Subject: Gas analyser for our vacuum chambers

Hello,

We build vacuum furnaces and coating chambers, and our service people lose days hunting for leaks. We want a quadrupole residual gas analyser with its own electronics box and its own shut-off valve, which bolts to a spare port and tells air, water and pump oil apart. We would take 1,000 a year.

It should read masses 1 to 90, with neighbouring masses separated. It must work up to 5e-4 mbar and still show traces in a chamber at 1e-9 mbar. With the valve open, at least 10 litres of air a second should reach it. Shut, the valve must hold atmosphere on either side, closed by hand with no more than 25 N·m on a torque wrench.

The port is a CF40 flange to ASTM E2734: 70 mm across, 12.7 mm thick, six 6.7 mm holes on a 58.7 mm circle, 48.3 mm recess, 41.9 mm knife edge. The port faces up and carries the whole instrument, so please stay under 5 kg and within 510 mm long, 120 mm wide and 170 mm high above the port face, cable plugs not counted.

We bake at 180 °C with the electronics taken off, and that should go by hand, without tools. A burnt-out filament must be changeable with ordinary hand tools, without welding and without venting the chamber.

Our 24 V racks wander between 22 and 27 V and can spare 25 W. The room reaches 45 °C. We need RS232 and RS485 on 9-pin D connectors, and contacts for our pump interlocks.

I assume you have what any vacuum instrument maker has: machining, welding and furnace work in house, and suppliers for castings, mouldings, sheet metal, extrusions, ceramics, glass, springs, plating and circuit boards.

Regards,
Head of Service Engineering

**Design reasoning**

**What the port, the pressure and the bake demand**

- *Pressure.* At 5e-4 mbar the mean free path in air is about 6.6e-5 m·mbar / 5e-4 mbar = 130 mm. Ions must travel from source to detector in less than that.
- *Weight on the port.* Taking all 4.5 kg at the middle of the box gives 44 N × 0.32 m = 14 N·m. The worst flange bolt sees 4 × 14 / (6 × 0.0587) = 160 N, and the 38.1 × 34.9 mm tube 9 MPa. 304L yields at about 170 MPa, so the tube holds.
- *Bake.* Everything that stays on the chamber is metal, ceramic or glass, apart from the grease on the air side of the valve's drive. Plastics leave with the box, and the O-ring is slipped off the neck.

**Choices that set the layout**

Box, sensor, nipple and angle valve stand in a row. The sensor lies inside the nipple and reaches 12 mm into the valve's port.

| Question | Taken | Weighed | Why it loses |
|---|---|---|---|
| Where the sensor sits | in a 104.5 mm nipple | straight in the valve's side port | port face to bellows is 63 − 18.5 = 44.5 mm; the sensor is 117 mm |
| Rod length | 80 mm | 160 mm | instrument grows to 538 mm; ion path exceeds 130 mm |
| | | 40 mm | half the RF cycles, about a quarter of the resolving power |
| Frequency | 2.46 MHz | 4 MHz | RF rises from 337 V to about 890 V peak |
| Valve seal | copper pad | FKM ring | lets air and water through, which hides traces at 1e-9 mbar |
| Valve stem | slides, nut turns | stem turns | the thread's torque would twist the bellows |
| Box cooling | 40 mm fan | closed box | 22 W over 0.116 m², with 10 W/m²K inside and out, is 38 K |
| Housing | extruded section | die casting | 1° draft over 192.5 mm takes 3.4 mm from each side |

The box stands with its 104 mm side across, since 124 mm would break the width limit. Its middle is 12 mm above the sensor's axis. That leaves 13 mm between its underside, where the air comes out, and the plane of the port face.

**Sorting masses up to 100**

Four 6.35 mm rods stand round a field radius of 2.78 mm, a ratio of 3.175 / 2.78 = 1.14. I size for mass 100. The amplitude on each rod pair is 0.706 m ω² r² / 4e = 337 V peak, with about 57 V DC. A 5 eV ion of mass 100 flies at 3.1 km/s and sees 63 cycles in 80 mm.

Two alumina rings hold the rods. Set screws press the rings into the bore of a windowed support tube. The tightest place in the nipple is at the support screws' heads: 17.45 − 16.64 = 0.8 mm.

**Making and counting ions**

A 0.1 mm tungsten filament sends electrons through a slotted anode cage. A plate beyond the cage collects ions for the total pressure. At the far end, ions reach a Faraday cup through the 4.5 mm centre hole of a channel plate. With high voltage on, a vane pulls them onto the plate, which multiplies them for traces. One detector thus covers both ends of the pressure range.

The leads are 304L, like the support tube. Kovar leads would lag it by 11e-6 × 102 mm × 160 K = 0.18 mm in the bake, and most are fast at both ends. The filament's leads are molybdenum and free at the top. Filament, repeller and posts form a kit held by two set screws.

**Nine wires through the wall**

Kovar pins are brazed into an alumina disc inside a Kovar rim. A steel rim would shrink about 0.2 mm more than the disc on cooling from brazing. Collars on the disc give 7 mm of creepage in air. The signal pin has its own bead and guard tube.

**Shutting on copper**

At 20 N·m, with friction 0.15 in the M14 × 1.5 thread and on the thrust washer, the force is 20 / 0.00253 m = 7.9 kN. The seat's land is 0.3 mm wide on 27.3 mm, so it bites at 7,900 / 25.7 mm² = 307 MPa. An equal land on the stem seals the pad's back. The stem's 11.8 mm neck carries 72 MPa of compression, and 33 MPa of shear from the thread's 10.8 N·m. The valve body beside the port hole carries 47 MPa on average, and bending adds about as much again. That makes about 100 MPa, against a yield of about 170 MPa cold and 120 MPa at 180 °C.

The seat bore is 26 mm and the lift 12 mm, 18% of the bellows' 67.5 mm. The ring round the 37 mm bellows has the area of a 24.5 mm bore. The 30 mm pad comes out through the 34.9 mm port.

**Holding and cooling the box**

A hand-turned collar wedges an O-ring between a cone and the sensor's 44 mm neck. A key lines up the socket before the pins enter.

The O-ring's friction and the grip of the socket's contacts alone wouldn't hold the box against a tug on a cable. Three M2 screws in the collar's lip therefore reach 0.8 mm behind a shoulder on the neck and stop the box after 1 mm. If only two of them share a pull of 300 N, each core of 1.8 mm² sees 84 MPa in shear and, 0.6 mm from the lip, about 270 MPa in bending. They yield at about 450 MPa. The screws travel along the neck with the collar, so the box still comes off by hand. At 60% of the fan's free flow of 11 m³/h, 22 W warms the air by 10 K.

**Materials and processes at 1,000 a year**

| Pieces | Material | Process | What it asks |
|---|---|---|---|
| Housing | aluminium 6063-T6 | extruded, milled, painted | screw ports in the section |
| End plates, chassis | aluminium 5052 | laser, brake | holes clear of bends |
| Sleeve, collar, tuning plug | aluminium 6061 | turned, milled, anodised | room for the thread tool to run out |
| Socket, coil former | PTFE | turned, drilled | thick walls |
| Flanges, seat, bonnet, stem, gland | 304L | turned, milled | access for weld and tool |
| Tubes | 304L | cut, turned, bored, TIG welded | stock sizes |
| Bellows | 316L | formed, laser welded | modest stroke |
| Drive nut | bronze CuAl10 | turned, milled | run-out for the thread |
| Thrust washer | 420 steel | hardened, ground | flat faces |
| Rods | 304L | turned, tapped, ground | grinding stock |
| Source and detector plates | 304L | laser, spot weld | sound webs |
| Insulators | alumina | pressed, fired, some ground | no threads |
| Feedthrough metal | Kovar | turned or cut, brazed | small braze gaps |
| Shield cans | brass | laser, brake, tin | open corners |

**Bought**

Channel plate, wave washer, fan, socket contacts, D connectors, copper gaskets, O-ring, earth braid, standoffs and fasteners. Screws in blind vacuum holes are bought vented.

**Order of assembly**

1. Braze the feedthrough; weld it and the neck to the flange; leak test.
2. Build the detector and screw it to the flange. Add the rods, support tube and source, with the filament kit last.
3. Weld the valve and nipple; fit the valve's drive.
4. Bolt both joints on new gaskets. Slip the collar onto the neck and drive its three screws.
5. Build the box on its front plate, slide the housing over and close the rear.
6. Push the box on, tighten the collar, tune with an insulating blade, then press the plug into the tuning hole.

**Check against the brief**

| Target | Verdict |
|---|---|
| 1,000 a year | processes chosen for it, but not shown: the hours for welding, brazing and tuning have to be worked out against our capacity |
| Under 5 kg | 4.5 kg without the pump-out valve; to be weighed with it |
| 510 × 120 × 170 mm | met without the pump-out valve, 458 × 105 × 152 mm; that valve's place must keep within the limits too |
| CF40 port | met: 70 mm across, 12.7 mm thick, six 6.7 mm holes on 58.7 mm, 48.3 mm recess, 41.9 mm knife edge; the gasket and bolts for this joint are not included |
| Masses 1 to 90, separated | sized for 100; separation to be tested, and with it telling water (18), air (28, 32) and pump oil (55, 57) apart |
| 5e-4 mbar; traces at 1e-9 mbar | path about 110 mm against 130 mm; both to be tested |
| 10 l/s | estimate 15 l/s, to be tested |
| Shut within 25 N·m against 1 bar | sized for 20 N·m; tightness to be tested |
| Bake at 180 °C | to be tested |
| Box off by hand | met: the collar turns by hand, and so does the knurled nut that holds the earth braid on a stud of its own. Under one of the box's screws the braid would need a screwdriver |
| Filament change | hand tools, no welding: met; shut the valve, unbolt the sensor, loosen two set screws. The valve's tightness is to be tested. Without venting: missed, as the nipple's air enters the chamber when the valve reopens. The nipple needs a small all-metal pump-out valve to draw that air off first. Its make, its place between the flanges' bolts and its weight, within the 0.5 kg left, have to be worked out |
| 22 to 27 V, 25 W | budget 22 W; to be tested |
| 45 °C room | about 55 °C inside; to be tested |
| Connectors, contacts | four 9-pin D connectors fitted, for power, RS232, RS485 and relays; their circuits to be tested |

Weak spots I accept:

- The neck has 0.1 mm play over 11.85 mm, so the rear of the box could sag 1.7 mm if the O-ring gave no support.
- The RF must be trimmed to its sensor, through a hole in the housing. A metal screwdriver could meet 337 + 57 = 394 V in there, so we tune with an insulating blade and then close the hole for good with a pressed plug. A box that is to go onto another sensor has to come back to us, together with that sensor, for tuning.
- With the multiplier off, part of the beam misses the channel plate's hole: an estimated 14%, to be tested.
- The valve's drive has to be taken out and greased after bakes.

The model that follows doesn't have the pump-out valve. That holds up release, because you asked for what it does.

design.py (build123d, millimetres) builds the pieces and their assembly, and ends with product, the parts list, where each made piece names the folder of its shop programs. Its other words: bodies: what moves as one, the first standing still; joins: how the copies of a body hold; joints: a tree, each at 0 in the pose drawn; after: joints that move first; holds_by: the pair that keeps a setting, or hand, or load; flexible: thin and springy; stops: copies that meet at the end of a range; couples: gears, screws, belts and cables; springs: their two ends; order: each copy with the way it comes from, and how far; show: about six seconds of the product at work; stands: false if it is held, hung or bolted down; mounted: what a wall, door or bench holds; comes_out: pulls right out; in_place: wound, tied or threaded where it sits; yearly: how many are made in a year; spec: the ratings, loads, sizes and flows of such a product; harnesses: wires and cables with their ends, holds and runs, cut to length. Part 1 of 3:

FILE: design.py
from math import cos, radians, sin, tan

from build123d import *


# CF40 flange (ASTM E2734), its gasket and its 1.5 inch tube
CF_D, CF_T, CF_EDGE = 70, 12.7, 0.6
CF_BOLT_R, CF_BOLT_HOLE, CF_BOLTS = 58.7 / 2, 6.7, range(0, 360, 60)
CF_RECESS_D, CF_FLOOR = 48.3, 1.2
KNIFE_D, KNIFE_FOOT_D, KNIFE_TIP, KNIFE_SLOPE = 41.9, 41.4, 0.65, 20
KNIFE_ROOT = 0.75  # radius between the knife's flank and the recess wall
LEAK_W, LEAK_DEPTH = 1.5, 1
MARK_W, VALVE_MARK, SENSOR_MARK = 0.8, 0.3, 0.15  # groove round the rim
GASKET_D, GASKET_BORE, GASKET_T, GASKET_SPRING, JOINT_GAP = 48.1, 36.8, 2, 0.02, 0.3
TUBE_D, TUBE_BORE = 38.1, 34.9
TUBE_SOCKET_D, TUBE_SETBACK = 38.3, 5
WASHER_T, NUT_PLATE_W, NUT_PLATE_T, NUT_BOSS_D, NUT_BOSS_H = 1.6, 10.5, 2.3, 8.5, 4.8

# The row of units; x = 0 is the outer face of the front plate
AXIS_Z = 63  # CF40 angle valve, axis to face
SENSOR_X, NIPPLE_L = 53.5, 104.5
NIPPLE_X = SENSOR_X + JOINT_GAP
PORT_X = NIPPLE_X + NIPPLE_L + JOINT_GAP
VALVE_X = PORT_X + AXIS_Z

# Valve; heights from its inlet face
BODY_D, BODY_ROUND = 47.6, 2  # 1 7/8 inch tube; the heads of the inlet's bolts pass it
BASE_Z, BODY_Z, BONNET_Z, TOP_Z = 20, 26.5, 124.5, 130.5
BODY_BORE, BONNET_SUNK = 44.4, 6
SPIGOT_D, SPIGOT_L = 44.1, 0.5  # centres the tube and melts into its butt seam, which leaves no crevice
INLET_D, BLEND = 41.3, 5
PORT_W, PORT_H, PORT_PLAY = 40.4, 48.4, 0.1
SEAT_Z, SEAT_BORE, SEAT_D = 43, 26, 32
LAND_BORE, LAND_D, LAND_H = 27, 27.6, 0.5  # like lands on seat and stem bite the pad from both sides
PAD_D, PAD_T, PAD_HOLE, PAD_BOSS_D = 30, 3, 5.3, 10  # with the valve open, the pad passes the side port
POPPET_Z, PAD_TAP, PAD_DRILL = 51, 9, 12
BELLOWS_D, BELLOWS_BORE, CUFF_D, CUFF_L = 37, 26, 25.9, 1
STEM_D, STEM_SHOULDER_Z, STEM_TOP_Z, LIFT = 18, 73.5, 102.5, 12
LEAD_D, LEAD_PITCH, LEAD_RELIEF_D, RELIEF_L = 14, 1.5, 11.8, 4  # M14 x 1.5 left hand
CROSS_PIN_D, CROSS_PIN_HOLE, CROSS_PIN_L, CROSS_PIN_Z, SLOT_W = 4, 3.975, 24, 68.5, 4.3
GUIDE_D, GUIDE_BORE, GUIDE_Z, WEB_HOLE = 25, 18.15, 64.5, 14.5
DRIVE_D, DRIVE_Z, DRIVE_L, DRIVE_DEPTH, DRIVE_BORE = 18.2, 88, 31, 27.5, 18.4
SHANK_D, SHANK_HOLE, SHANK_AF, CAP_HOLE_AF, THRUST_T, END_PLAY = 12.9, 13, 10.85, 11, 1.5, 0.3
THRUST_TAB_W, THRUST_TAB_R, THRUST_PLAY = 3.8, 9.2, 0.2
GLAND_THREAD, GLAND_PITCH, GLAND_RELIEF_D, GLAND_RELIEF_L = 20, 1.5, 17.8, 2.5
GLAND_D, GLAND_H, TOMMY_D, TOMMY_TURN = 24, 10, 2.5, 218
CAP_AF, CAP_D, CAP_H, CAP_CHAMFER, CAP_GAP, CAP_TURN = 22, 25, 11, 1.3, 0.5, 197
OPEN_TURN = 360 * LIFT / LEAD_PITCH
PAD_TOP_Z = SEAT_Z + PAD_T
BELLOWS_L = BONNET_Z - BONNET_SUNK - POPPET_Z
SLOT_END_Z = CROSS_PIN_Z + LIFT + 1
GLAND_Z = DRIVE_Z + DRIVE_L + THRUST_T + END_PLAY
CAP_Z = TOP_Z + GLAND_H + CAP_GAP

# Sensor; heights from its sealing face into the vacuum
SENSOR_L, NECK_END = 117, -52
NECK_D, NECK_BORE, NECK_SUNK = 44, 40, 2
WAIST_D, WAIST_END, WAIST_TOP = 42, -35, -18.5  # room for the tips of the collar's screws; the shoulder at its end holds the box
KEY_D, KEY_HOLE, KEY_L, KEY_Z = 3, 2.98, 6, -47
WELL_D, WELL_Z, FOOT_D, FOOT_T, FOOT_SCREW_R = 39, -4.5, 38.8, 1.5, 17.2
SEAM_D, SEAM_Z = 31, -5.3  # the rim's weld lies sunk under the detector's foot
FOOT_TAP, FOOT_DRILL = 3.2, 4
RIM_D, RIM_BORE, RIM_END, DISC_D, DISC_Z, DISC_T = 29, 27.2, -19, 27.9, -20, 5
SHED_D, SHED_BORE, SHED_H = 4, 2.4, 4.5  # collars on the air side, for 7 mm of creepage from pin to rim
GUARD_D, GUARD_BORE, GUARD_HOLE, GUARD_END, GUARD_TOP = 7, 6, 7.1, -39.5, -3.5
PIN_D, PIN_R, PIN_END, PIN_TOP, PIN_HOLE = 1.6, 11.5, -42, 0.5, 1.7  # size 16 contact
PINS = {"RFA": 30, "RFB": 60, "TP": 120, "FOCUS": 150, "HV": 210, "FIL-": 240, "FIL+": 300, "ANODE": 330}
COUPLER_D, COUPLER_L, COUPLER_SCREW, COUPLER_SCREW_L, COUPLER_SCREW_Z = 4, 6, 1.6, 2, 1.3
LEAD_CLEAR, WIRE_CHAMFER = 3.6, 0.25
SUPPORT_D, SUPPORT_BORE, SUPPORT_THROAT, SUPPORT_Z, SUPPORT_SCREW_Z = 30, 26.9, 26, 5.5, 9.5
WINDOW_W, WINDOW_L, WINDOW_PITCH = 8, 32, 37
STACK_R, DETECTOR_R, STACK_HOLE, STACK_HEAD_HOLE, STACK_SCREW_L = 10, 11.2, 2.2, 4, 16
SPACER_D, SPACER_H, SPACER_NOSE_D, SPACER_NOSE_H, SPACER_HOLE = 4.4, 1.5, 3.1, 0.35, 3.3
ELECTRODE_T, APERTURE_T, APERTURE_D, LENS_HOLE, ANODE_HOLE = 0.8, 2, 3.5, 5, 8
HUB_D, ARM_W, FORK_W, HOLDER_BORE, HOLDER_SEAT_D, HOLDER_LIFT = 18.4, 4.2, 3.3, 14, 18.7, 0.3
CAGE_D, CAGE_BORE, CAGE_H, CAGE_ROOF, CAGE_VENT = 12, 10.4, 12, 1, 4
SLIT_W, SLIT_PITCH, SLIT_POST, BEAM_H = 1.2, 2, 4, 7.5
STOP_R, STOP_T, STOP_ARC, COLLECTOR_W, COLLECTOR_H = 14.3, 0.5, 120, 3.4, 4.2
FILAMENT_D, FILAMENT_LEG, FILAMENT_BEND, FOIL_T = 0.1, 3, 0.4, 0.3
REPELLER_L, REPELLER_W, REPELLER_H, REPELLER_TAB, REPELLER_TAB_W = 5.6, 4.5, 2.5, 3.8, 1.5
BRIDGE_W, BRIDGE_T = 4, 2
ROD_D, ROD_L, FIELD_R, ROD_GAP, ROD_TAP, ROD_DRILL = 6.35, 80, 2.78, 1.5, 3, 3.8
RING_D, RING_BORE, RING_T, RING_PITCH, RING_NOTCH_R, RING_NOTCH_W, RING_LEAD_HOLE = 26.8, 15, 6, 52, 10.9, 6.5, 1.9
STRAP_W, STRAP_R, STRAP_TAB_W, STRAP_OFF = 0.8, 11.2, 5, 0.5
DETECTOR_BORE, FLUTE_W = 13, 6.4
CUP_D, CUP_BORE, CUP_BRIM_D, CUP_BRIM_T, CUP_GRIP = 7.5, 6, 11, 0.8, 2.5
MCP_D, MCP_HOLE, MCP_T, MCP_OPEN, MCP_DROP, CONTACT_RING_T = 15.5, 4.5, 0.6, 12.4, 7, 1.5
CONTACT_T, TONGUE_W, VANE_X, VANE_W, DEFLECTOR_D, DEFLECTOR_BORE, DEFLECTOR_L = 0.5, 1.6, 4.6, 4.6, 6, 4, 5.6
WAVE_D, WAVE_BORE, WAVE_T, WAVE_FREE, WAVE_H, WAVE_SEAT_D = 15.6, 12.8, 0.2, 1.3, 0.9, 15.8
QUARTERS, DIAGONALS, SET_SCREWS = (0, 90, 180, 270), (45, 135, 225, 315), (45, 135)
SUPPORT_SCREWS = (90, 270)
DETECTOR_SCREWS = (0, 180)
ROD_R = FIELD_R + ROD_D / 2
CAGE_Z = SENSOR_L - CAGE_H
ANODE_Z = CAGE_Z - ELECTRODE_T
FOCUS_Z = ANODE_Z - SPACER_H - ELECTRODE_T
SOURCE_Z = FOCUS_Z - SPACER_H - APERTURE_T
ROD_Z = SOURCE_Z - ROD_GAP - ROD_L / 2
RING_ZS = (ROD_Z - RING_PITCH / 2, ROD_Z + RING_PITCH / 2)
STRAP_REACH = RING_T / 2 + STRAP_OFF + FOIL_T
EXIT_Z = ROD_Z - ROD_L / 2 - ROD_GAP - APERTURE_T
CONTACT_Z = EXIT_Z - MCP_DROP
STACK_HEAD_Z = EXIT_Z + APERTURE_T - STACK_SCREW_L
WAVE_Z = CONTACT_Z - MCP_T - CONTACT_RING_T - WAVE_H
CUP_TOP = CONTACT_Z - MCP_T - 1
BEAM_Z = CAGE_Z + BEAM_H
LEAD_TOPS = {"rf": RING_ZS[0] + STRAP_REACH + 1, "hv": CONTACT_Z, "focus": FOCUS_Z + ELECTRODE_T,
             "anode": CAGE_Z + 0.5, "collector": CAGE_Z + COLLECTOR_H + ELECTRODE_T, "filament": BEAM_Z - 0.5 - COUPLER_L / 2}

# Electronics box
BOX_L, BOX_W, BOX_H, BOX_ROUND, BOX_RISE = 197, 104, 124, 2, 12
FRONT_T, REAR_T = 3, 1.5
INNER_W, INNER_H, BOSS_D, PORT_HOLE, PORT_SLIT = 95, 118, 5.8, 2.8, 1.4
RIB_H, RIB_DRAFT, RIB_TIP, RIB_ROOT, BEAD_Z, BEAD_R = 2, 0.4, 1, 0.4, 42.6, 0.7
SIDE_SCREW_Z = 34.5
GROOVES = ((0, 26), (17.8, 4.4), (24.8, 4.4), (SIDE_SCREW_Z, 9.8))  # height over the middle, width
SIDE_SCREWS = ((-151, SIDE_SCREW_Z), (-44, SIDE_SCREW_Z), (-151, -SIDE_SCREW_Z))
END_SCREW_Y, END_SCREW_Z, END_SCREW_HOLE = 47, 57, 3.9
END_SCREWS = [(y, z) for y in (-END_SCREW_Y, END_SCREW_Y) for z in (-END_SCREW_Z, 0, END_SCREW_Z)]
M3_HOLE, M4_HOLE, M3_SINK = 3.4, 4.8, 6.8
COLLAR_D, COLLAR_X, COLLAR_L, COLLAR_EDGE, GRIP_R, GRIP_DEPTH = 61, 5.5, 18, 0.8, 10, 0.8
COLLAR_LIP, COLLAR_HOLE, COLLAR_THREAD, COLLAR_PITCH, COLLAR_RELIEF = 6, 44.4, 54, 1.5, 3
COLLAR_SCREWS, COLLAR_SCREW_X, COLLAR_SCREW_R, COLLAR_SCREW_L = (0, 120, 240), 20.5, 27.2, 6
SLEEVE_D, SLEEVE_T, SLEEVE_BORE, SLEEVE_THROAT, SLEEVE_CONE, SLEEVE_SCREW_R = 78, 6, 44.1, 39.8, 3.15, 34
ORING_BORE, ORING_CORD, ORING_SET = 43.5, 3, 1.25
SOCKET_D, SOCKET_X, SOCKET_FLANGE_D, SOCKET_FLANGE_T, SOCKET_SCREW_R = 39.5, 20, 54, 3, 23.5
KEYWAY_W, KEYWAY_DEPTH, KEYWAY_END, SOCKET_TAP, SOCKET_DRILL = 3.1, 4.3, 3, 6, 7.5
CONTACT_D, CONTACT_HOLE, CONTACT_DEPTH, TAIL_D, TAIL_L, TAIL_HOLE = 2.9, 2.8, 9, 1, 9.5, 1.2
CONTACT_SUNK, BARB_D, BARB_L = 3, 3.1, 1.5  # sunk at both ends, for 7 mm of creepage between neighbours
SCREEN_D, SCREEN_BORE, SCREEN_SLIT, SCREEN_LUG_W, CORE_X, PTFE_GRIP = 8, 6.95, 0.5, 1, 13, 0.1
HOOD_D, HOOD_BORE, HOOD_H, HOOD_ROOF = 9.8, 8.2, 4, 0.8
CHASSIS_T, CHASSIS_H, CHASSIS_LEG, CHASSIS_HOLE, CHASSIS_WINDOW = 1.5, 104, 81, 56, (66, 80)
POST_L, POST_D, SIDE_POST_D, STACK_L = 8, 4.2, 7.1, 20
JACK_L, JACK_DEPTH, JACK_THREAD, JACK_PITCH = 4.8, 3.8, 2.84, 0.635  # 4-40 UNC, as the screws of D-sub plugs
BOARD_T, BOARD_HOLE, SIDE_BOARD_X, CREEP_SLOT, CREEP_SLOT_AT = 1.6, 3.2, -115, (8, 1), 315
PREAMP_SIZE, PREAMP_RISE, PROCESSOR_SIZE, SUPPLY_SIZE, RF_SIZE = (70, 96), 11, (80, 104), (116, 110), (116, 76)
SIDE_POSTS = [(u, v) for u in (-53, 53) for v in (-33, 33)]
REAR_POSTS = [(u, v) for u in (-32, 32) for v in (-46, 46)]
CAN_T, CAN_LIFT, RF_CAN, RF_CAN_AT, PREAMP_CAN, PREAMP_CAN_AT = 0.5, 0.5, (82, 50, 40), (0, -12), (40, 36, 10), (0, 38)
RF_CAN_POSTS, PREAMP_CAN_POSTS = ((-36, -19), (36, 19)), ((-14, 12), (14, 12))
FORMER_D, FORMER_L, FORMER_FLAT, FORMER_CORE, FORMER_RIB_D, FORMER_END, FORMER_V = 30, 64, 14, 23, 26, 8, -16
FORMER_PILOT, FORMER_PILOT_L, COIL_PAD_U, COIL_PAD_V = 2.2, 10, 14, 4
COIL_L, COIL_BUILD, LINK_L, LINK_BUILD, FORMER_RIB = 20, 0.45, 4, 1.1, 2
DSUB_U, DSUB_VS, DSUB_SCREW, DSUB_H = 16, (33, 11, -11, -33), 12.5, 6.5  # DE-9 (IEC 60807-3)
DIP_AT, DIP_WINDOW, LEDS, LED_HOLE = (-22, -26), (24, 11), ((6, 46), (16, 46)), 3.5
FAN_S, FAN_T, FAN_PITCH, FAN_HOLE, FAN_BORE, FAN_HUB, FAN_STRUT = 40, 10, 32, 3.5, 37.4, 21, 2
FAN_X, FAN_Y, SHELF_W, SHELF_GAP, STUD_L = -150, 8, 44, 0.5, 15
VENT_W, VENT_PITCH, OUTLETS, INLET_L = 3, 5, (20, 30, 35, 37, 35, 30, 20), 50  # slots under the fan and in the far side
INLETS = [(x, z) for x in (-120, -60) for z in (-SIDE_SCREW_Z, 8, SIDE_SCREW_Z)]
TRIMMER_AT, TRIMMER_HOLE = (-50, -8), 5  # the RF is tuned through the far side
PLUG_D, PLUG_HEAD_D, PLUG_HEAD_T = 5.02, 7, 1
BRAID_W, BRAID_T, BRAID_L, BRAID_OFF, LUG_T, LUG_L = 7, 1.2, 80, 4, 0.8, 12
BRAID_STUD, BRAID_STUD_L = (37, 44), 10
BOX_Z = AXIS_Z + BOX_RISE
HOUSING_L = BOX_L - FRONT_T - REAR_T
LIP_X = COLLAR_X + COLLAR_L - COLLAR_LIP
SLEEVE_BACK, SLEEVE_END = -FRONT_T - SLEEVE_T, LIP_X - 1
SOCKET_BACK = SLEEVE_BACK - SOCKET_FLANGE_T
CHASSIS_Y = -INNER_W / 2 + POST_L - CHASSIS_T
PROCESSOR_X = -BOX_L + REAR_T + DSUB_H + BOARD_T
PREAMP_X = SLEEVE_BACK - CHASSIS_T - POST_L
CHASSIS_BACK = PROCESSOR_X + POST_L - CHASSIS_T
SHELF_Z = SHELF_GAP - INNER_H / 2
FORMER_SCREWS = (-(FORMER_L - FORMER_END) / 2, (FORMER_L - FORMER_END) / 2)

# The nets of each harness, from pin 1 on; the last two are soldered in, the others plug in
LOOMS = {"Control": "+24V GND RF_SET HV_SET EM_SET EM_MON FIL_ON GND SDA SCL", "Drive": "+24V GND RF_SET - DC- DC+",
         "Signal": "+24V GND SDA SCL", "Source": "ANODE FIL+ FIL- FOCUS", "Multiplier": "HV", "Rods": "RFB - RFA"}

CUT = Mode.SUBTRACT
STANDING = (Align.CENTER, Align.CENTER, Align.MIN)
FLIP = Rot(180, 0, 0)


def polar(r, angle):
    return r * cos(radians(angle)), r * sin(radians(angle))


def around(r, angles, z=0):
    """Places on a circle, pointing along its axis."""
    return [Rot(0, 0, a) * Pos(r, 0, z) for a in angles]


def radial(r, angles, z=0):
    """Places on a circle, pointing outward."""
    return [place * Rot(0, 90, 0) for place in around(r, angles, z)]


def pins(*nets):
    return [polar(PIN_R, PINS[net]) for net in nets or PINS]


def shifted(points, by):
    return [(u + by[0], v + by[1]) for u, v in points]


def shaft(d, z0, z1, mode=Mode.ADD):
    with Locations((0, 0, min(z0, z1))):
        Cylinder(d / 2, abs(z1 - z0), align=STANDING, mode=mode)


def bore(d, z0, z1):
    shaft(d, z0, z1, CUT)


def tapped(d, pitch, thread, drilled):
    """A blind thread from z = 0 downward, with its core hole."""
    bore(d, 0, -thread)
    bore(d - pitch, 0, -drilled)


def rims(part, d, *heights):
    """The round edges of one diameter at the given heights."""
    return [e for e in part.edges().filter_by(GeomType.CIRCLE)
            if abs(2 * e.radius - d) < 1e-3 and any(abs(e.arc_center.Z - z) < 1e-3 for z in heights)]


def tube(d, inside, length):
    with BuildPart() as piece:
        shaft(d, 0, length)
        if inside:
            bore(inside, 0, length)
    return piece.part


def wire(length):
    with BuildPart() as piece:
        shaft(PIN_D, 0, length)
        chamfer(rims(piece, PIN_D, 0, length), WIRE_CHAMFER)
    return piece.part


def angle_section(foot, height, t):
    """Section of a sheet bent to an L, with an inside radius of one thickness; its outer corner is the origin."""
    with BuildSketch() as section:
        Rectangle(foot, height, align=Align.MIN)
        with Locations((t, t)):
            Rectangle(foot, height, align=Align.MIN, mode=CUT)
        fillet(section.vertices().sort_by_distance((t, t))[0], t)
        fillet(section.vertices().sort_by_distance((0, 0))[0], 2 * t)
    return section.sketch


def channel(width, height, t):
    """Section of a sheet bent to a U, with an inside radius of one thickness; its back lies on y = 0."""
    with BuildSketch() as section:
        Rectangle(width, height, align=(Align.CENTER, Align.MIN))
        with Locations((0, t)):
            Rectangle(width - 2 * t, height, align=(Align.CENTER, Align.MIN), mode=CUT)
        fillet(section.vertices().group_by(Axis.Y)[1], t)
        fillet(section.vertices().group_by(Axis.Y)[0], 2 * t)
    return section.sketch


def hexagon(across, z0, z1, mode=Mode.ADD):
    with BuildSketch(Plane.XY.offset(z0), mode=Mode.PRIVATE) as section:
        RegularPolygon(across / 2, 6, major_radius=False)
    extrude(section.sketch, z1 - z0, mode=mode)


# Flanges and nipple

KNIFE = [(KNIFE_FOOT_D / 2, -CF_FLOOR), (KNIFE_D / 2, -KNIFE_TIP),
         (CF_RECESS_D / 2, -KNIFE_TIP - (CF_RECESS_D - KNIFE_D) / 2 * tan(radians(KNIFE_SLOPE))), (CF_RECESS_D / 2, 0)]


def cf_flange(inside, socket_d, socket_z, mark):
    """A CF40 flange whose face lies on z = 0 and looks up."""
    with BuildPart() as flange:
        shaft(CF_D, -CF_T, 0)
        chamfer(rims(flange, CF_D, -CF_T, 0), CF_EDGE)
        with BuildSketch(Plane.XZ):
            recess = Polygon((0, 0), (0, -CF_FLOOR), *KNIFE, align=None)
            fillet(recess.vertices().sort_by(Axis.Y)[0], KNIFE_ROOT)
            if mark:
                with Locations((CF_D / 2, -CF_T / 2)):
                    Rectangle(2 * mark, MARK_W)
        revolve(axis=Axis.Z, mode=CUT)
        bore(inside, -CF_T, 0)
        bore(socket_d, -CF_T, socket_z)
        with Locations(around(CF_BOLT_R, CF_BOLTS)):
            Hole(CF_BOLT_HOLE / 2)
        with Locations(around(CF_BOLT_R, (90, 270))):  # leak-check grooves
            Box(CF_D / 2 - KNIFE_D / 2 - 1, LEAK_W, 2 * LEAK_DEPTH, mode=CUT)
    return flange.part


def make_nipple_flange():
    return cf_flange(TUBE_BORE, TUBE_SOCKET_D, -TUBE_SETBACK, 0)


def make_valve_flange():
    return cf_flange(TUBE_BORE, TUBE_SOCKET_D, -TUBE_SETBACK, VALVE_MARK)


def make_nipple_tube():
    return tube(TUBE_D, TUBE_BORE, NIPPLE_L - 2 * TUBE_SETBACK)


# Valve

def make_valve_body():
    with BuildPart() as body:
        shaft(BODY_D, BODY_Z, BONNET_Z)
        bore(BODY_BORE, BODY_Z, BONNET_Z)
        with BuildSketch(Plane.YZ), Locations((0, AXIS_Z)):
            SlotOverall(PORT_H + PORT_PLAY, PORT_W + PORT_PLAY, rotation=90)
        extrude(amount=BODY_D, mode=CUT)
    return body.part


def make_valve_port():
    """Along z, from the body's axis, which lies along y."""
    with BuildPart() as port:
        Cylinder(BODY_D / 2, 2 * PORT_H, rotation=(90, 0, -90))
        shaft(TUBE_D, 0, AXIS_Z - TUBE_SETBACK)
        fillet(port.edges().filter_by(GeomType.BSPLINE), BLEND)
        with BuildSketch():
            SlotOverall(PORT_H, PORT_W, rotation=90)
        extrude(amount=AXIS_Z, mode=Mode.INTERSECT)
        Cylinder(BODY_BORE / 2, 2 * PORT_H, rotation=(90, 0, -90), mode=CUT)
        bore(TUBE_BORE, 0, AXIS_Z)
    return port.part


def make_valve_seat():
    with BuildPart() as seat:
        shaft(TUBE_D, TUBE_SETBACK, CF_T)
        shaft(INLET_D, CF_T, BASE_Z)
        shaft(BODY_D, BASE_Z, BODY_Z)
        shaft(SPIGOT_D, BODY_Z, BODY_Z + SPIGOT_L)
        shaft(SEAT_D, BODY_Z, SEAT_Z)
        fillet(rims(seat, BODY_D, BASE_Z), BODY_ROUND)
        bore(SEAT_BORE, 0, SEAT_Z)
        bore(TUBE_BORE, 0, BASE_Z)
        with Locations((0, 0, BASE_Z)):
            Cone(TUBE_BORE / 2, 0, TUBE_BORE / 2, align=STANDING, mode=CUT)
        chamfer(rims(seat, SEAT_D, SEAT_Z), (SEAT_D - LAND_D) / 2)
        chamfer(rims(seat, SEAT_BORE, SEAT_Z), LAND_H)  # leaves a land narrow enough to bite the copper
    return seat.part


def make_bonnet():
    under = BONNET_Z - BONNET_SUNK
    with BuildPart() as bonnet:
        shaft(BODY_D, BONNET_Z, TOP_Z)
        fillet(rims(bonnet, BODY_D, TOP_Z), BODY_ROUND)
        shaft(SPIGOT_D, BONNET_Z - SPIGOT_L, BONNET_Z)
        shaft(BELLOWS_D, under, BONNET_Z)  # the bellows' last crest is welded to this edge, from outside
        shaft(CUFF_D, under - CUFF_L, under)
        shaft(GUIDE_D, GUIDE_Z, under)
        bore(GUIDE_BORE, GUIDE_Z, STEM_SHOULDER_Z + LIFT)
        bore(WEB_HOLE, GUIDE_Z, TOP_Z)
        bore(DRIVE_BORE, DRIVE_Z, TOP_Z)
        bore(GLAND_THREAD, GLAND_Z - 2 * GLAND_PITCH, TOP_Z)
        with BuildSketch(Plane.YZ), Locations((0, GUIDE_Z)):
            SlotCenterToCenter(2 * (SLOT_END_Z - GUIDE_Z), SLOT_W, rotation=90)
        extrude(amount=GUIDE_D, both=True, mode=CUT)
        with BuildSketch(Plane.XY.offset(TOP_Z)):  # keyways for the thrust washer
            SlotCenterToCenter(2 * (THRUST_TAB_R + THRUST_PLAY), THRUST_TAB_W + THRUST_PLAY)
        extrude(amount=DRIVE_Z + DRIVE_L - END_PLAY - TOP_Z, mode=CUT)
    return bonnet.part


def make_stem():
    with BuildPart() as stem:
        shaft(BELLOWS_D, PAD_TOP_Z + LAND_H, POPPET_Z)
        shaft(PAD_BOSS_D, PAD_TOP_Z, POPPET_Z)
        with BuildSketch(Plane.XZ), Locations((0, PAD_TOP_Z)):  # seals the pad's back round its screw hole
            Polygon((LAND_BORE / 2, 0), (LAND_D / 2, 0), (LAND_D / 2 + LAND_H, LAND_H), (LAND_BORE / 2, LAND_H), align=None)
        revolve(axis=Axis.Z)
        shaft(CUFF_D, POPPET_Z, POPPET_Z + CUFF_L)
        shaft(STEM_D, POPPET_Z, STEM_SHOULDER_Z)
        shaft(LEAD_RELIEF_D, STEM_SHOULDER_Z, STEM_SHOULDER_Z + RELIEF_L)
        shaft(LEAD_D, STEM_SHOULDER_Z + RELIEF_L, STEM_TOP_Z)
        chamfer(rims(stem, LEAD_D, STEM_TOP_Z), 1)
        with Locations(Pos(0, 0, PAD_TOP_Z) * FLIP):
            tapped(5, 0.8, PAD_TAP, PAD_DRILL)
        with Locations(radial(0, [0], CROSS_PIN_Z)):
            bore(CROSS_PIN_HOLE, -STEM_D, STEM_D)
    return stem.part


def make_seal_pad():
    return tube(PAD_D, PAD_HOLE, PAD_T)


def make_bellows():
    """The envelope of its folds"""
    return tube(BELLOWS_D, BELLOWS_BORE, BELLOWS_L)


def make_drive_nut():
    floor = DRIVE_Z + DRIVE_DEPTH
    with BuildPart() as nut:
        shaft(DRIVE_D, DRIVE_Z, DRIVE_Z + DRIVE_L)
        shaft(SHANK_D, DRIVE_Z, CAP_Z)
        hexagon(SHANK_AF, CAP_Z, CAP_Z + CAP_H - 0.5)
        bore(LEAD_D, DRIVE_Z, floor)
        bore(LEAD_D + 0.3, floor - RELIEF_L, floor)
    return nut.part


def make_thrust_washer():
    """Its tabs keep the drive's torque off the gland, which unscrews so that the nut can be greased."""
    with BuildPart() as washer:
        with BuildSketch():
            Circle((DRIVE_D - THRUST_PLAY) / 2)
            SlotCenterToCenter(2 * THRUST_TAB_R, THRUST_TAB_W)
            Circle((SHANK_HOLE + THRUST_PLAY) / 2, mode=CUT)
        extrude(amount=THRUST_T)
    return washer.part


def make_gland():
    top = TOP_Z + GLAND_H
    with BuildPart() as gland:
        shaft(GLAND_D, TOP_Z, top)
        shaft(GLAND_THREAD, GLAND_Z, TOP_Z - GLAND_RELIEF_L)
        chamfer(rims(gland, GLAND_THREAD, GLAND_Z), 1)
        shaft(GLAND_RELIEF_D, TOP_Z - GLAND_RELIEF_L, TOP_Z)
        bore(SHANK_HOLE, GLAND_Z, top)
        with Locations(radial(0, [0], TOP_Z + GLAND_H / 2)):  # for a pin spanner
            bore(TOMMY_D, 0, GLAND_D)
    return gland.part


def make_hex_cap():
    with BuildPart() as cap:
        shaft(CAP_D, 0, CAP_H)
        chamfer(rims(cap, CAP_D, 0, CAP_H), CAP_CHAMFER)
        hexagon(CAP_AF, 0, CAP_H, Mode.INTERSECT)
        hexagon(CAP_HOLE_AF, 0, CAP_H, CUT)
        with Locations(radial(0, [90], CAP_H / 2)):
            bore(4, 0, CAP_D)
    return cap.part


# Sensor

def make_sensor_flange():
    with BuildPart() as flange:
        add(cf_flange(RIM_D + 0.1, NECK_D + 0.1, NECK_SUNK - CF_T, SENSOR_MARK))
        bore(WELL_D, WELL_Z, 0)
        bore(SEAM_D, SEAM_Z, 0)
        with Locations(around(FOOT_SCREW_R, QUARTERS, WELL_Z)):
            tapped(2, 0.4, FOOT_TAP, FOOT_DRILL)
    return flange.part


def make_neck():
    with BuildPart() as neck:
        shaft(NECK_D, NECK_END, WAIST_END)
        shaft(WAIST_D, WAIST_END, WAIST_TOP)
        shaft(NECK_D, WAIST_TOP, NECK_SUNK - CF_T)
        bore(NECK_BORE, NECK_END, 0)
        with Locations(radial(0, [90], KEY_Z)):
            bore(KEY_HOLE, 0, NECK_D)
    return neck.part


def make_feedthrough_rim():
    with BuildPart() as rim:
        shaft(RIM_D, RIM_END, SEAM_Z)
        bore(RIM_BORE, RIM_END, SEAM_Z)
        bore(DISC_D + 0.1, RIM_END, DISC_Z + DISC_T)
    return rim.part


def make_feedthrough_disc(stock=0):
    with BuildPart() as disc:
        shaft(DISC_D + 2 * stock, 0, DISC_T + stock)
        Hole(GUARD_HOLE / 2 - stock)
        with Locations(pins()):
            Hole(PIN_HOLE / 2)
            shaft(SHED_D, -SHED_H, 0)
            bore(SHED_BORE, -SHED_H, 0)
    return disc.part


def make_guard_tube():
    """Screens the signal pin, and takes up what leaks across the disc from the other pins."""
    with BuildPart() as guard:
        shaft(GUARD_D, GUARD_END, GUARD_TOP)
        bore(GUARD_BORE, GUARD_END, GUARD_TOP)
        chamfer(rims(guard, GUARD_D, GUARD_END, GUARD_TOP), WIRE_CHAMFER)
    return guard.part


def make_signal_bead(stock=0):
    return tube(GUARD_BORE - 0.1 + 2 * stock, PIN_HOLE, DISC_T)


def make_pin():
    return wire(PIN_TOP - PIN_END)


def make_lead(kind):
    return wire(LEAD_TOPS[kind] - PIN_TOP)


def make_coupler():
    """Its lower half is brazed on a pin or post; in the upper half a set screw clamps the lead."""
    with BuildPart() as coupler:
        Cylinder(COUPLER_D / 2, COUPLER_L, rotation=(0, 0, 180))
        Hole(PIN_HOLE / 2)
        with Locations(radial(0, [0], COUPLER_SCREW_Z)):
            bore(COUPLER_SCREW, 0, COUPLER_D)
    return coupler.part


def lead_slots(width, run_out=0):
    """Four slots, each round a pair of leads."""
    half = radians(PINS["RFB"] - PINS["RFA"]) / 2
    with BuildSketch() as slots:
        with Locations(around(PIN_R * cos(half), DIAGONALS)):
            SlotCenterToCenter(2 * PIN_R * sin(half), width, rotation=90)
            if run_out:
                Rectangle(run_out, 2 * PIN_R * sin(half) + width, align=(Align.MIN, Align.CENTER))
    return slots.sketch


def make_detector_housing():
    with BuildPart() as housing:
        shaft(SUPPORT_D, WELL_Z, SUPPORT_Z)
        shaft(RING_D, WELL_Z, EXIT_Z)
        extrude(lead_slots(FLUTE_W, FLUTE_W), EXIT_Z, both=True, mode=CUT)  # open outward, for the key of the couplers' screws
        shaft(FOOT_D, WELL_Z, WELL_Z + FOOT_T)
        extrude(lead_slots(FLUTE_W), EXIT_Z, both=True, mode=CUT)
        bore(DETECTOR_BORE, WELL_Z, EXIT_Z)
        bore(HOLDER_SEAT_D, WAVE_Z, EXIT_Z)
        with Locations(around(FOOT_SCREW_R, QUARTERS) + around(DETECTOR_R, DETECTOR_SCREWS)):
            Hole(STACK_HOLE / 2)
        with Locations(around(DETECTOR_R, DETECTOR_SCREWS)):
            bore(STACK_HEAD_HOLE, WELL_Z, STACK_HEAD_Z)
        with Locations(radial(0, SUPPORT_SCREWS, SUPPORT_SCREW_Z)):
            bore(2, 0, RING_D)
    return housing.part


def make_faraday_cup():
    with BuildPart() as cup:
        shaft(CUP_BRIM_D, CUP_TOP - CUP_BRIM_T, CUP_TOP)
        shaft(CUP_D, PIN_TOP - CUP_GRIP, CUP_TOP)
        bore(CUP_BORE, PIN_TOP, CUP_TOP)
        Hole(PIN_HOLE / 2)
    return cup.part


def make_contact_ring():
    """A 10 megohm resistor under the 100 megohm channel plate: the plate's back stands at -90 V, which drives its electrons to the cup."""
    return tube(MCP_D, MCP_OPEN, CONTACT_RING_T)


def make_plate_holder():
    """Alumina sleeve that centres the channel plate's stack and walls it off from the housing and its screws."""
    with BuildPart() as holder:
        shaft(HUB_D, WAVE_Z + HOLDER_LIFT, EXIT_Z)
        bore(HOLDER_BORE, WAVE_Z, EXIT_Z)
        with BuildSketch(), Locations(Rot(0, 0, PINS["HV"])):
            Circle(WAVE_SEAT_D / 2)
            Rectangle(PIN_R, TONGUE_W + 0.4, align=(Align.MIN, Align.CENTER))
        extrude(amount=CONTACT_Z + CONTACT_T, mode=CUT)
    return holder.part


def contact_outline():
    """A ring with a tongue that lies on the end of the multiplier lead."""
    with BuildSketch() as outline:
        Circle(MCP_D / 2)
        SlotCenterPoint(polar(PIN_R / 2, PINS["HV"]), pins("HV")[0], TONGUE_W)
        Circle(MCP_OPEN / 2, mode=CUT)
    return outline.sketch


def fork(net, length):
    """A tongue that reaches out to a lead and half encloses it."""
    with BuildSketch() as tongue, Locations(around(PIN_R, [PINS[net]])):
        Rectangle(length, FORK_W, align=(Align.MAX, Align.CENTER))
        Circle(PIN_D / 2, mode=CUT)
    return tongue.sketch


def make_contact_plate():
    """With the multiplier on, its vane pulls the ions aside from the centre hole onto the channel plate."""
    with BuildPart() as plate:
        extrude(contact_outline(), CONTACT_T)
        with BuildSketch(Plane.XZ), Locations((VANE_X, 0)):
            add(angle_section(MCP_OPEN / 2 + CONTACT_T - VANE_X, DEFLECTOR_L, CONTACT_T))
        extrude(amount=VANE_W / 2, both=True)
    return plate.part


def make_deflector():
    """An earthed half tube that faces the vane across the beam."""
    with BuildPart() as deflector:
        add(tube(DEFLECTOR_D, DEFLECTOR_BORE, DEFLECTOR_L))
        split(bisect_by=Plane.YZ, keep=Keep.BOTTOM)
    return deflector.part


def make_exit_plate():
    with BuildPart() as plate:
        with BuildSketch():
            Circle(HUB_D / 2)
            SlotCenterToCenter(2 * DETECTOR_R, ARM_W)
            Circle(APERTURE_D / 2, mode=CUT)
            with Locations(around(DETECTOR_R, DETECTOR_SCREWS)):
                Circle(1, mode=CUT)
        extrude(amount=APERTURE_T)
    return plate.part


def make_spacer():
    with BuildPart() as spacer:
        shaft(SPACER_D, 0, SPACER_H)
        shaft(SPACER_NOSE_D, 0, SPACER_H + SPACER_NOSE_H)
        Hole(STACK_HOLE / 2)
    return spacer.part


def make_rod():
    with BuildPart() as rod:
        Cylinder(ROD_D / 2, ROD_L, rotation=(0, 0, 90))
        for z in (-RING_PITCH / 2, RING_PITCH / 2):
            with Locations(radial(ROD_D / 2, [0], z)):
                tapped(2, 0.4, ROD_TAP, ROD_DRILL)
    return rod.part


def make_rod_ring(stock=0):
    with BuildPart() as ring:
        with BuildSketch():
            Circle(RING_D / 2 + stock)
            Circle(RING_BORE / 2, mode=CUT)
            with Locations(around(ROD_R, QUARTERS)):
                Circle(ROD_D / 2 - stock, mode=CUT)
            with Locations(around(RING_NOTCH_R, QUARTERS)):
                Rectangle(RING_T, RING_NOTCH_W, align=(Align.MIN, Align.CENTER), mode=CUT)
            with Locations(pins()):
                Circle(RING_LEAD_HOLE / 2, mode=CUT)
        extrude(amount=RING_T / 2, both=True)
        with Locations(radial(0, QUARTERS)):
            bore(STACK_HOLE, ROD_R, RING_D)
    return ring.part


def strap_bow():
    """The flat part of a strap: half an octagon that passes between a rod and the leads."""
    side, half = RING_NOTCH_R - FOIL_T, STRAP_TAB_W / 2
    slant = side + half
    inner = slant - STRAP_W / cos(radians(45))
    with BuildSketch() as bow:
        Polygon((side - STRAP_W, -half), (side, -half), (side, half), (slant - STRAP_R, STRAP_R), (0, STRAP_R), (0, STRAP_R - STRAP_W),
                (inner - STRAP_R + STRAP_W, STRAP_R - STRAP_W), (side - STRAP_W, inner - side + STRAP_W), align=None)
        mirror(about=Plane.YZ)
        add(fork("RFA", 2.5))
    return bow.sketch


def make_rod_strap():
    with BuildPart() as strap:
        with BuildSketch(Plane.XZ):
            add(channel(2 * (RING_NOTCH_R + FOIL_T), STRAP_REACH + STRAP_TAB_W / 2, FOIL_T))
            Rectangle(2 * (RING_NOTCH_R - FOIL_T), RING_T, mode=CUT)
        extrude(amount=STRAP_TAB_W / 2, both=True)
        extrude(strap_bow(), FOIL_T, dir=(0, 0, 1))
        with Locations(radial(0, [0], STRAP_REACH)):
            bore(STACK_HOLE, -RING_D, RING_D)
    return strap.part


def make_support_tube():
    with BuildPart() as support:
        shaft(SUPPORT_D, SUPPORT_Z, SOURCE_Z)
        bore(SUPPORT_THROAT, SUPPORT_Z, SOURCE_Z)
        bore(SUPPORT_BORE, SUPPORT_Z, RING_ZS[1] + RING_T / 2)  # its shoulder sets the gaps at the rods' ends
        for side in (Plane.XZ, Plane.YZ):
            with BuildSketch(side), Locations((0, ROD_Z)), GridLocations(0, WINDOW_PITCH, 1, 2):
                SlotOverall(WINDOW_L, WINDOW_W, rotation=90)
            extrude(amount=SUPPORT_D, both=True, mode=CUT)
        with Locations(radial(0, SUPPORT_SCREWS, SUPPORT_SCREW_Z)):
            bore(STACK_HOLE, STACK_R, SUPPORT_D)
        for z in RING_ZS:
            with Locations(radial(0, SET_SCREWS, z)):
                bore(2, STACK_R, SUPPORT_D)
    return support.part


def source_plate(t, opening, hole, own=None, passing=()):
    with BuildPart() as plate:
        with BuildSketch():
            Circle(SUPPORT_D / 2)
            Circle(opening / 2, mode=CUT)
            with Locations(around(STACK_R, QUARTERS)):
                Circle(hole / 2, mode=CUT)
            if own:
                with Locations(pins(own)):
                    Circle(PIN_HOLE / 2, mode=CUT)
                with Locations(pins("FIL+", "FIL-", "TP", *passing)):
                    Circle(LEAD_CLEAR / 2, mode=CUT)
            else:
                add(lead_slots(LEAD_CLEAR), mode=CUT)
        extrude(amount=t)
    return plate.part


def make_source_base():
    return source_plate(APERTURE_T, APERTURE_D, 2)


def make_focus_plate():
    return source_plate(ELECTRODE_T, LENS_HOLE, SPACER_HOLE, "FOCUS", ["ANODE"])


def make_anode_plate():
    return source_plate(ELECTRODE_T, ANODE_HOLE, SPACER_HOLE, "ANODE")


def make_anode_cage():
    with BuildPart() as cage:
        shaft(CAGE_D, 0, CAGE_H)
        bore(CAGE_BORE, 0, CAGE_H - CAGE_ROOF)
        bore(CAGE_VENT, 0, CAGE_H)
        for row in (-1, 0, 1):
            with Locations(around((CAGE_D + SLIT_POST) / 2, (90, 270), BEAM_H + row * SLIT_PITCH)):
                Box(CAGE_D, CAGE_D, SLIT_W, mode=CUT)
    return cage.part


def make_beam_stop():
    with BuildPart() as stop:
        with BuildSketch(Plane.XZ), Locations((STOP_R, 0)):
            Rectangle(STOP_T, CAGE_H, align=Align.MIN)
        revolve(axis=Axis.Z, revolution_arc=STOP_ARC)
    return stop.part


def make_collector():
    x, y = pins("TP")[0]
    with BuildPart() as collector:
        with BuildSketch(), Locations((0, y)):
            SlotCenterToCenter(2 * abs(x), COLLECTOR_W)
        extrude(amount=ELECTRODE_T)
        with Locations((x, y)):
            Hole(PIN_HOLE / 2)
    return collector.part


def make_repeller():
    with BuildPart() as repeller:
        with BuildSketch(Plane.YZ):
            add(channel(REPELLER_W, REPELLER_H, FOIL_T))
        extrude(amount=REPELLER_L / 2, both=True)
        Box(REPELLER_L / 2 + REPELLER_TAB, REPELLER_TAB_W, FOIL_T, align=(Align.MAX, Align.MAX, Align.MIN))
    return repeller.part


def make_filament_post():
    return wire(SENSOR_L - LEAD_TOPS["filament"])


def make_filament_bridge():
    """Carries posts, couplers, filament and repeller as one kit, which two set screws hold on the leads."""
    span = 2 * pins("FIL+")[0][0]
    with BuildPart() as bridge:
        with BuildSketch():
            SlotCenterToCenter(span, BRIDGE_W)
            with GridLocations(span, 0, 2, 1):
                Circle(PIN_HOLE / 2, mode=CUT)
        extrude(amount=BRIDGE_T)
    return bridge.part


def make_filament():
    """Spans the kit's two couplers, in front of the repeller's lips; its legs lie along them."""
    post = pins("FIL+")[0][0]
    with BuildPart() as filament:
        with BuildLine(Plane.XZ):
            FilletPolyline((-post, -FILAMENT_LEG), (-post, 0), (post, 0), (post, -FILAMENT_LEG), radius=FILAMENT_BEND)
        with BuildSketch(Plane.XY.offset(-FILAMENT_LEG)), Locations((-post, 0)):
            Circle(FILAMENT_D / 2)
        sweep()
    return filament.part


# Electronics box; z of housing, plates, sleeve, collar, socket and chassis runs along the sensor

def housing_section():
    with BuildSketch() as section:
        RectangleRounded(BOX_W, BOX_H, BOX_ROUND)
        face, floor = BOX_W / 2, BOX_W / 2 - RIB_H
        for z, width in {(s * z, width) for z, width in GROOVES for s in (-1, 1)}:
            with PolarLocations(0, 2), Locations((0, z)):
                Polygon((face, -width / 2), (face, width / 2), (floor, width / 2 - RIB_DRAFT), (floor, RIB_DRAFT - width / 2), align=None, mode=CUT)
        fillet([v for v in section.vertices() if abs(v.X) > face - 0.01 and abs(v.Y) < BEAD_Z], RIB_TIP)
        fillet([v for v in section.vertices() if abs(v.X) < floor + 0.01 and abs(v.Y) < BEAD_Z], RIB_ROOT)
        with GridLocations(BOX_W, 2 * BEAD_Z, 2, 2):
            Circle(BEAD_R, mode=CUT)
        Rectangle(INNER_W, INNER_H, mode=CUT)
        for y, z in END_SCREWS:  # screw ports, open toward the middle
            with Locations(Plane((y, z, 0), x_dir=(-y, -z, 0), z_dir=(0, 0, 1))):
                Circle(BOSS_D / 2)
                Circle(PORT_HOLE / 2, mode=CUT)
                Rectangle(BOSS_D, PORT_SLIT, align=(Align.MIN, Align.CENTER), mode=CUT)
    return section.sketch


def make_housing():
    with BuildPart() as housing:
        with BuildSketch(Plane.XY.offset(-FRONT_T)):
            add(housing_section())
        extrude(amount=-HOUSING_L)
        with BuildSketch(Plane.ZY.offset(INNER_W / 2)), Locations(*SIDE_SCREWS):
            Circle(M4_HOLE / 2)
        with BuildSketch(Plane.ZY.offset(-BOX_W / 2)):
            with Locations(INLETS):
                SlotOverall(INLET_L, VENT_W)
            with Locations((SIDE_BOARD_X - TRIMMER_AT[0], TRIMMER_AT[1])):
                Circle(TRIMMER_HOLE / 2)
        with BuildSketch(Plane.ZX.offset(-BOX_H / 2)):
            for k, length in enumerate(OUTLETS, -(len(OUTLETS) // 2)):
                with Locations((FAN_X, FAN_Y + k * VENT_PITCH)):
                    SlotOverall(length, VENT_W)
        extrude(amount=(BOX_W - INNER_W) / 2, mode=CUT)
    return housing.part


def make_tuning_plug():
    """Pressed in for good once the RF is tuned; its head lies in a groove of the housing."""
    end = RIB_H - (BOX_W - INNER_W) / 2
    with BuildPart() as plug:
        shaft(PLUG_D, end, 0)
        chamfer(rims(plug, PLUG_D, end), 0.3)
        shaft(PLUG_HEAD_D, 0, PLUG_HEAD_T)
    return plug.part


def end_plate():
    with BuildSketch() as outline:
        RectangleRounded(BOX_W, BOX_H, BOX_ROUND)
        with Locations(END_SCREWS):
            Circle(END_SCREW_HOLE / 2, mode=CUT)
    return outline.sketch


def make_front_plate():
    with BuildPart() as plate:
        extrude(end_plate(), FRONT_T)
        with Locations((0, -BOX_RISE, FRONT_T)):
            Hole(COLLAR_THREAD / 2 + 0.2)
            with Locations(around(SLEEVE_SCREW_R, QUARTERS)):
                CounterSinkHole(M3_HOLE / 2, M3_SINK / 2, counter_sink_angle=90)
        with Locations(BRAID_STUD):
            Hole(1.5)
    return plate.part


def d_shape(width, height):
    with BuildSketch() as shell:
        Trapezoid(width, height, 80, rotation=180)
        fillet(shell.vertices(), height / 4)
    return shell.sketch


def make_rear_plate():
    with BuildPart() as plate:
        with BuildSketch():  # openings
            add(end_plate())
            with Locations([(DSUB_U, v) for v in DSUB_VS]):
                add(d_shape(19.4, 10.4), mode=CUT)
                with GridLocations(2 * DSUB_SCREW, 0, 2, 1):
                    Circle(BOARD_HOLE / 2, mode=CUT)
            with Locations(DIP_AT):
                RectangleRounded(*DIP_WINDOW, 1, mode=CUT)
            with Locations(*LEDS):
                Circle(LED_HOLE / 2, mode=CUT)
        extrude(amount=REAR_T)
    return plate.part


def make_sleeve():
    with BuildPart() as sleeve:
        shaft(SLEEVE_D, SLEEVE_BACK, -FRONT_T)
        shaft(COLLAR_THREAD, -FRONT_T, SLEEVE_END)
        bore(SLEEVE_THROAT, SLEEVE_BACK, SLEEVE_END)
        bore(SLEEVE_BORE, SENSOR_X + NECK_END, SLEEVE_END)
        chamfer(rims(sleeve, SLEEVE_BORE, SLEEVE_END), SLEEVE_CONE)  # wedges the O-ring onto the neck
        chamfer(rims(sleeve, COLLAR_THREAD, SLEEVE_END), 1)
        with Locations(around(SLEEVE_SCREW_R, QUARTERS + DIAGONALS)):
            bore(3, SLEEVE_BACK, -FRONT_T)
        with Locations([place * FLIP for place in around(SOCKET_SCREW_R, (0, 180), SLEEVE_BACK)]):
            tapped(3, 0.5, SOCKET_TAP, SOCKET_DRILL)
    return sleeve.part


def make_collar():
    front = COLLAR_X + COLLAR_L
    with BuildPart() as collar:
        shaft(COLLAR_D, COLLAR_X, front)
        chamfer(rims(collar, COLLAR_D, COLLAR_X, front), COLLAR_EDGE)
        bore(COLLAR_HOLE, COLLAR_X, front)
        bore(COLLAR_THREAD, COLLAR_X, LIP_X)
        bore(COLLAR_THREAD + 0.4, LIP_X - COLLAR_RELIEF, LIP_X)
        with PolarLocations(COLLAR_D / 2 + GRIP_R - GRIP_DEPTH, 6, 30):
            bore(2 * GRIP_R, COLLAR_X, front)
        with Locations(radial(0, COLLAR_SCREWS, COLLAR_SCREW_X)):
            bore(2, 0, COLLAR_D)
            bore(STACK_HEAD_HOLE, COLLAR_SCREW_R, COLLAR_D)
    return collar.part


def make_socket():
    with BuildPart() as socket:
        shaft(SOCKET_FLANGE_D, SOCKET_BACK, SLEEVE_BACK)
        shaft(SOCKET_D, SLEEVE_BACK, SOCKET_X)
        chamfer(rims(socket, SOCKET_D, SOCKET_X), 1)
        Hole((SCREEN_D - PTFE_GRIP) / 2)
        with Locations(pins()):
            Hole(TAIL_HOLE / 2)
            bore(CONTACT_HOLE, SOCKET_BACK + CONTACT_SUNK, SOCKET_X)
        with BuildSketch(Plane.XY.offset(SOCKET_BACK)), Locations(around(PIN_R, [180 - CREEP_SLOT_AT])):
            SlotOverall(*CREEP_SLOT)
        extrude(amount=CONTACT_SUNK / 2, mode=CUT)
        with Locations(around(SOCKET_SCREW_R, (0, 180))):
            Hole(M3_HOLE / 2)
        with BuildSketch(Plane.XZ.offset(-SOCKET_D / 2)), Locations((0, SOCKET_X)):
            SlotCenterToCenter(2 * (SOCKET_X - KEYWAY_END), KEYWAY_W, rotation=90)
        extrude(amount=KEYWAY_DEPTH, both=True, mode=CUT)
    return socket.part


def make_signal_screen():
    """Its slit mouth springs over the guard tube; two lugs reach the preamplifier's guard."""
    with BuildPart() as screen:
        shaft(SCREEN_D, SOCKET_BACK - TAIL_L, SOCKET_X)
        Hole(SCREEN_BORE / 2)
        with BuildSketch(Plane.XY.offset(PREAMP_X + 0.5)), GridLocations(0, SCREEN_D + SCREEN_LUG_W, 1, 2):
            Rectangle(2 * SCREEN_D, SCREEN_D)
        extrude(amount=-TAIL_L, mode=CUT)
        with Locations((0, 0, CORE_X)):
            Box(2 * SCREEN_D, SCREEN_SLIT, SOCKET_X, align=STANDING, mode=CUT)
    return screen.part


def make_socket_core():
    return tube(SCREEN_BORE + PTFE_GRIP, CONTACT_HOLE, CORE_X - SOCKET_BACK)


def make_signal_hood():
    """Closes the screen over the signal contact's solder joint."""
    with BuildPart() as hood:
        shaft(HOOD_D, 0, HOOD_H)
        bore(HOOD_BORE, 0, HOOD_H - HOOD_ROOF)
    return hood.part


def fan_openings(hole):
    with BuildSketch() as openings:
        Circle(FAN_BORE / 2)
        with GridLocations(FAN_PITCH, FAN_PITCH, 2, 2):
            Circle(hole / 2)
    return openings.sketch

def make_chassis():
    with BuildPart() as chassis:
        with BuildSketch(Plane.XY.offset(FAN_X)), Locations((CHASSIS_Y, SHELF_Z)):  # the fan's shelf
            add(angle_section(FAN_Y + SHELF_W / 2 - CHASSIS_Y, -SHELF_Z, CHASSIS_T))
        extrude(amount=SHELF_W / 2, both=True)
        with BuildSketch(Plane.ZX), Locations(((SLEEVE_BACK + CHASSIS_BACK) / 2, CHASSIS_Y)):
            add(channel(SLEEVE_BACK - CHASSIS_BACK, CHASSIS_LEG, CHASSIS_T))
        extrude(amount=CHASSIS_H / 2, both=True)
        with BuildSketch(Plane.XY.offset(SLEEVE_BACK)), Locations((0, -BOX_RISE)):
            Circle(CHASSIS_HOLE / 2)
            with Locations(around(SLEEVE_SCREW_R, DIAGONALS)):
                Circle(M3_HOLE / 2)
        with BuildSketch(Plane.XY.offset(CHASSIS_BACK)):
            RectangleRounded(*CHASSIS_WINDOW, 5)
            with Locations(REAR_POSTS):
                Circle(POST_D / 2)
        with BuildSketch(Plane.ZY.offset(-CHASSIS_Y)):
            with Locations(shifted(SIDE_POSTS, (SIDE_BOARD_X, 0))):
                Circle(POST_D / 2)
            with Locations(*SIDE_SCREWS):
                Circle(SIDE_POST_D / 2)
        with BuildSketch(Plane.ZX.offset(SHELF_Z)), Locations((FAN_X, FAN_Y)):
            add(fan_openings(3))
        extrude(amount=CHASSIS_T, both=True, mode=CUT)
    return chassis.part


def board(size, holes, middle=(0, 0)):
    with BuildPart() as card:
        with BuildSketch():
            with Locations(middle):
                Rectangle(*size)
            with Locations(holes):
                Circle(BOARD_HOLE / 2, mode=CUT)
        extrude(amount=BOARD_T)
    return card.part


PREAMP_POSTS = [polar(SLEEVE_SCREW_R, a) for a in DIAGONALS]
PREAMP_CAN_HOLES = shifted(PREAMP_CAN_POSTS, PREAMP_CAN_AT)
RF_CAN_HOLES = shifted(RF_CAN_POSTS, RF_CAN_AT)
JACK_POSTS = [(DSUB_U + s * DSUB_SCREW, v) for v in DSUB_VS for s in (-1, 1)]
FORMER_HOLES = [(u, FORMER_V) for u in FORMER_SCREWS]
SCREEN_LUGS = [polar((SCREEN_D + SCREEN_BORE) / 4, a) for a in (0, 180)]


def make_preamp_board():
    with BuildPart() as card:
        add(board(PREAMP_SIZE, PREAMP_POSTS + PREAMP_CAN_HOLES, (0, PREAMP_RISE)))
        with Locations((0, 0), *pins(), *SCREEN_LUGS):
            Hole(TAIL_HOLE / 2)
        with BuildSketch(), Locations(around(PIN_R, [CREEP_SLOT_AT])):  # lengthens the creepage path from the multiplier pin
            SlotOverall(*CREEP_SLOT)
        extrude(amount=BOARD_T, mode=CUT)
    return card.part


def make_supply_board():
    return board(SUPPLY_SIZE, SIDE_POSTS)


def make_rf_board():
    return board(RF_SIZE, SIDE_POSTS + RF_CAN_HOLES + FORMER_HOLES)


def make_processor_board():
    return board(PROCESSOR_SIZE, REAR_POSTS + JACK_POSTS)
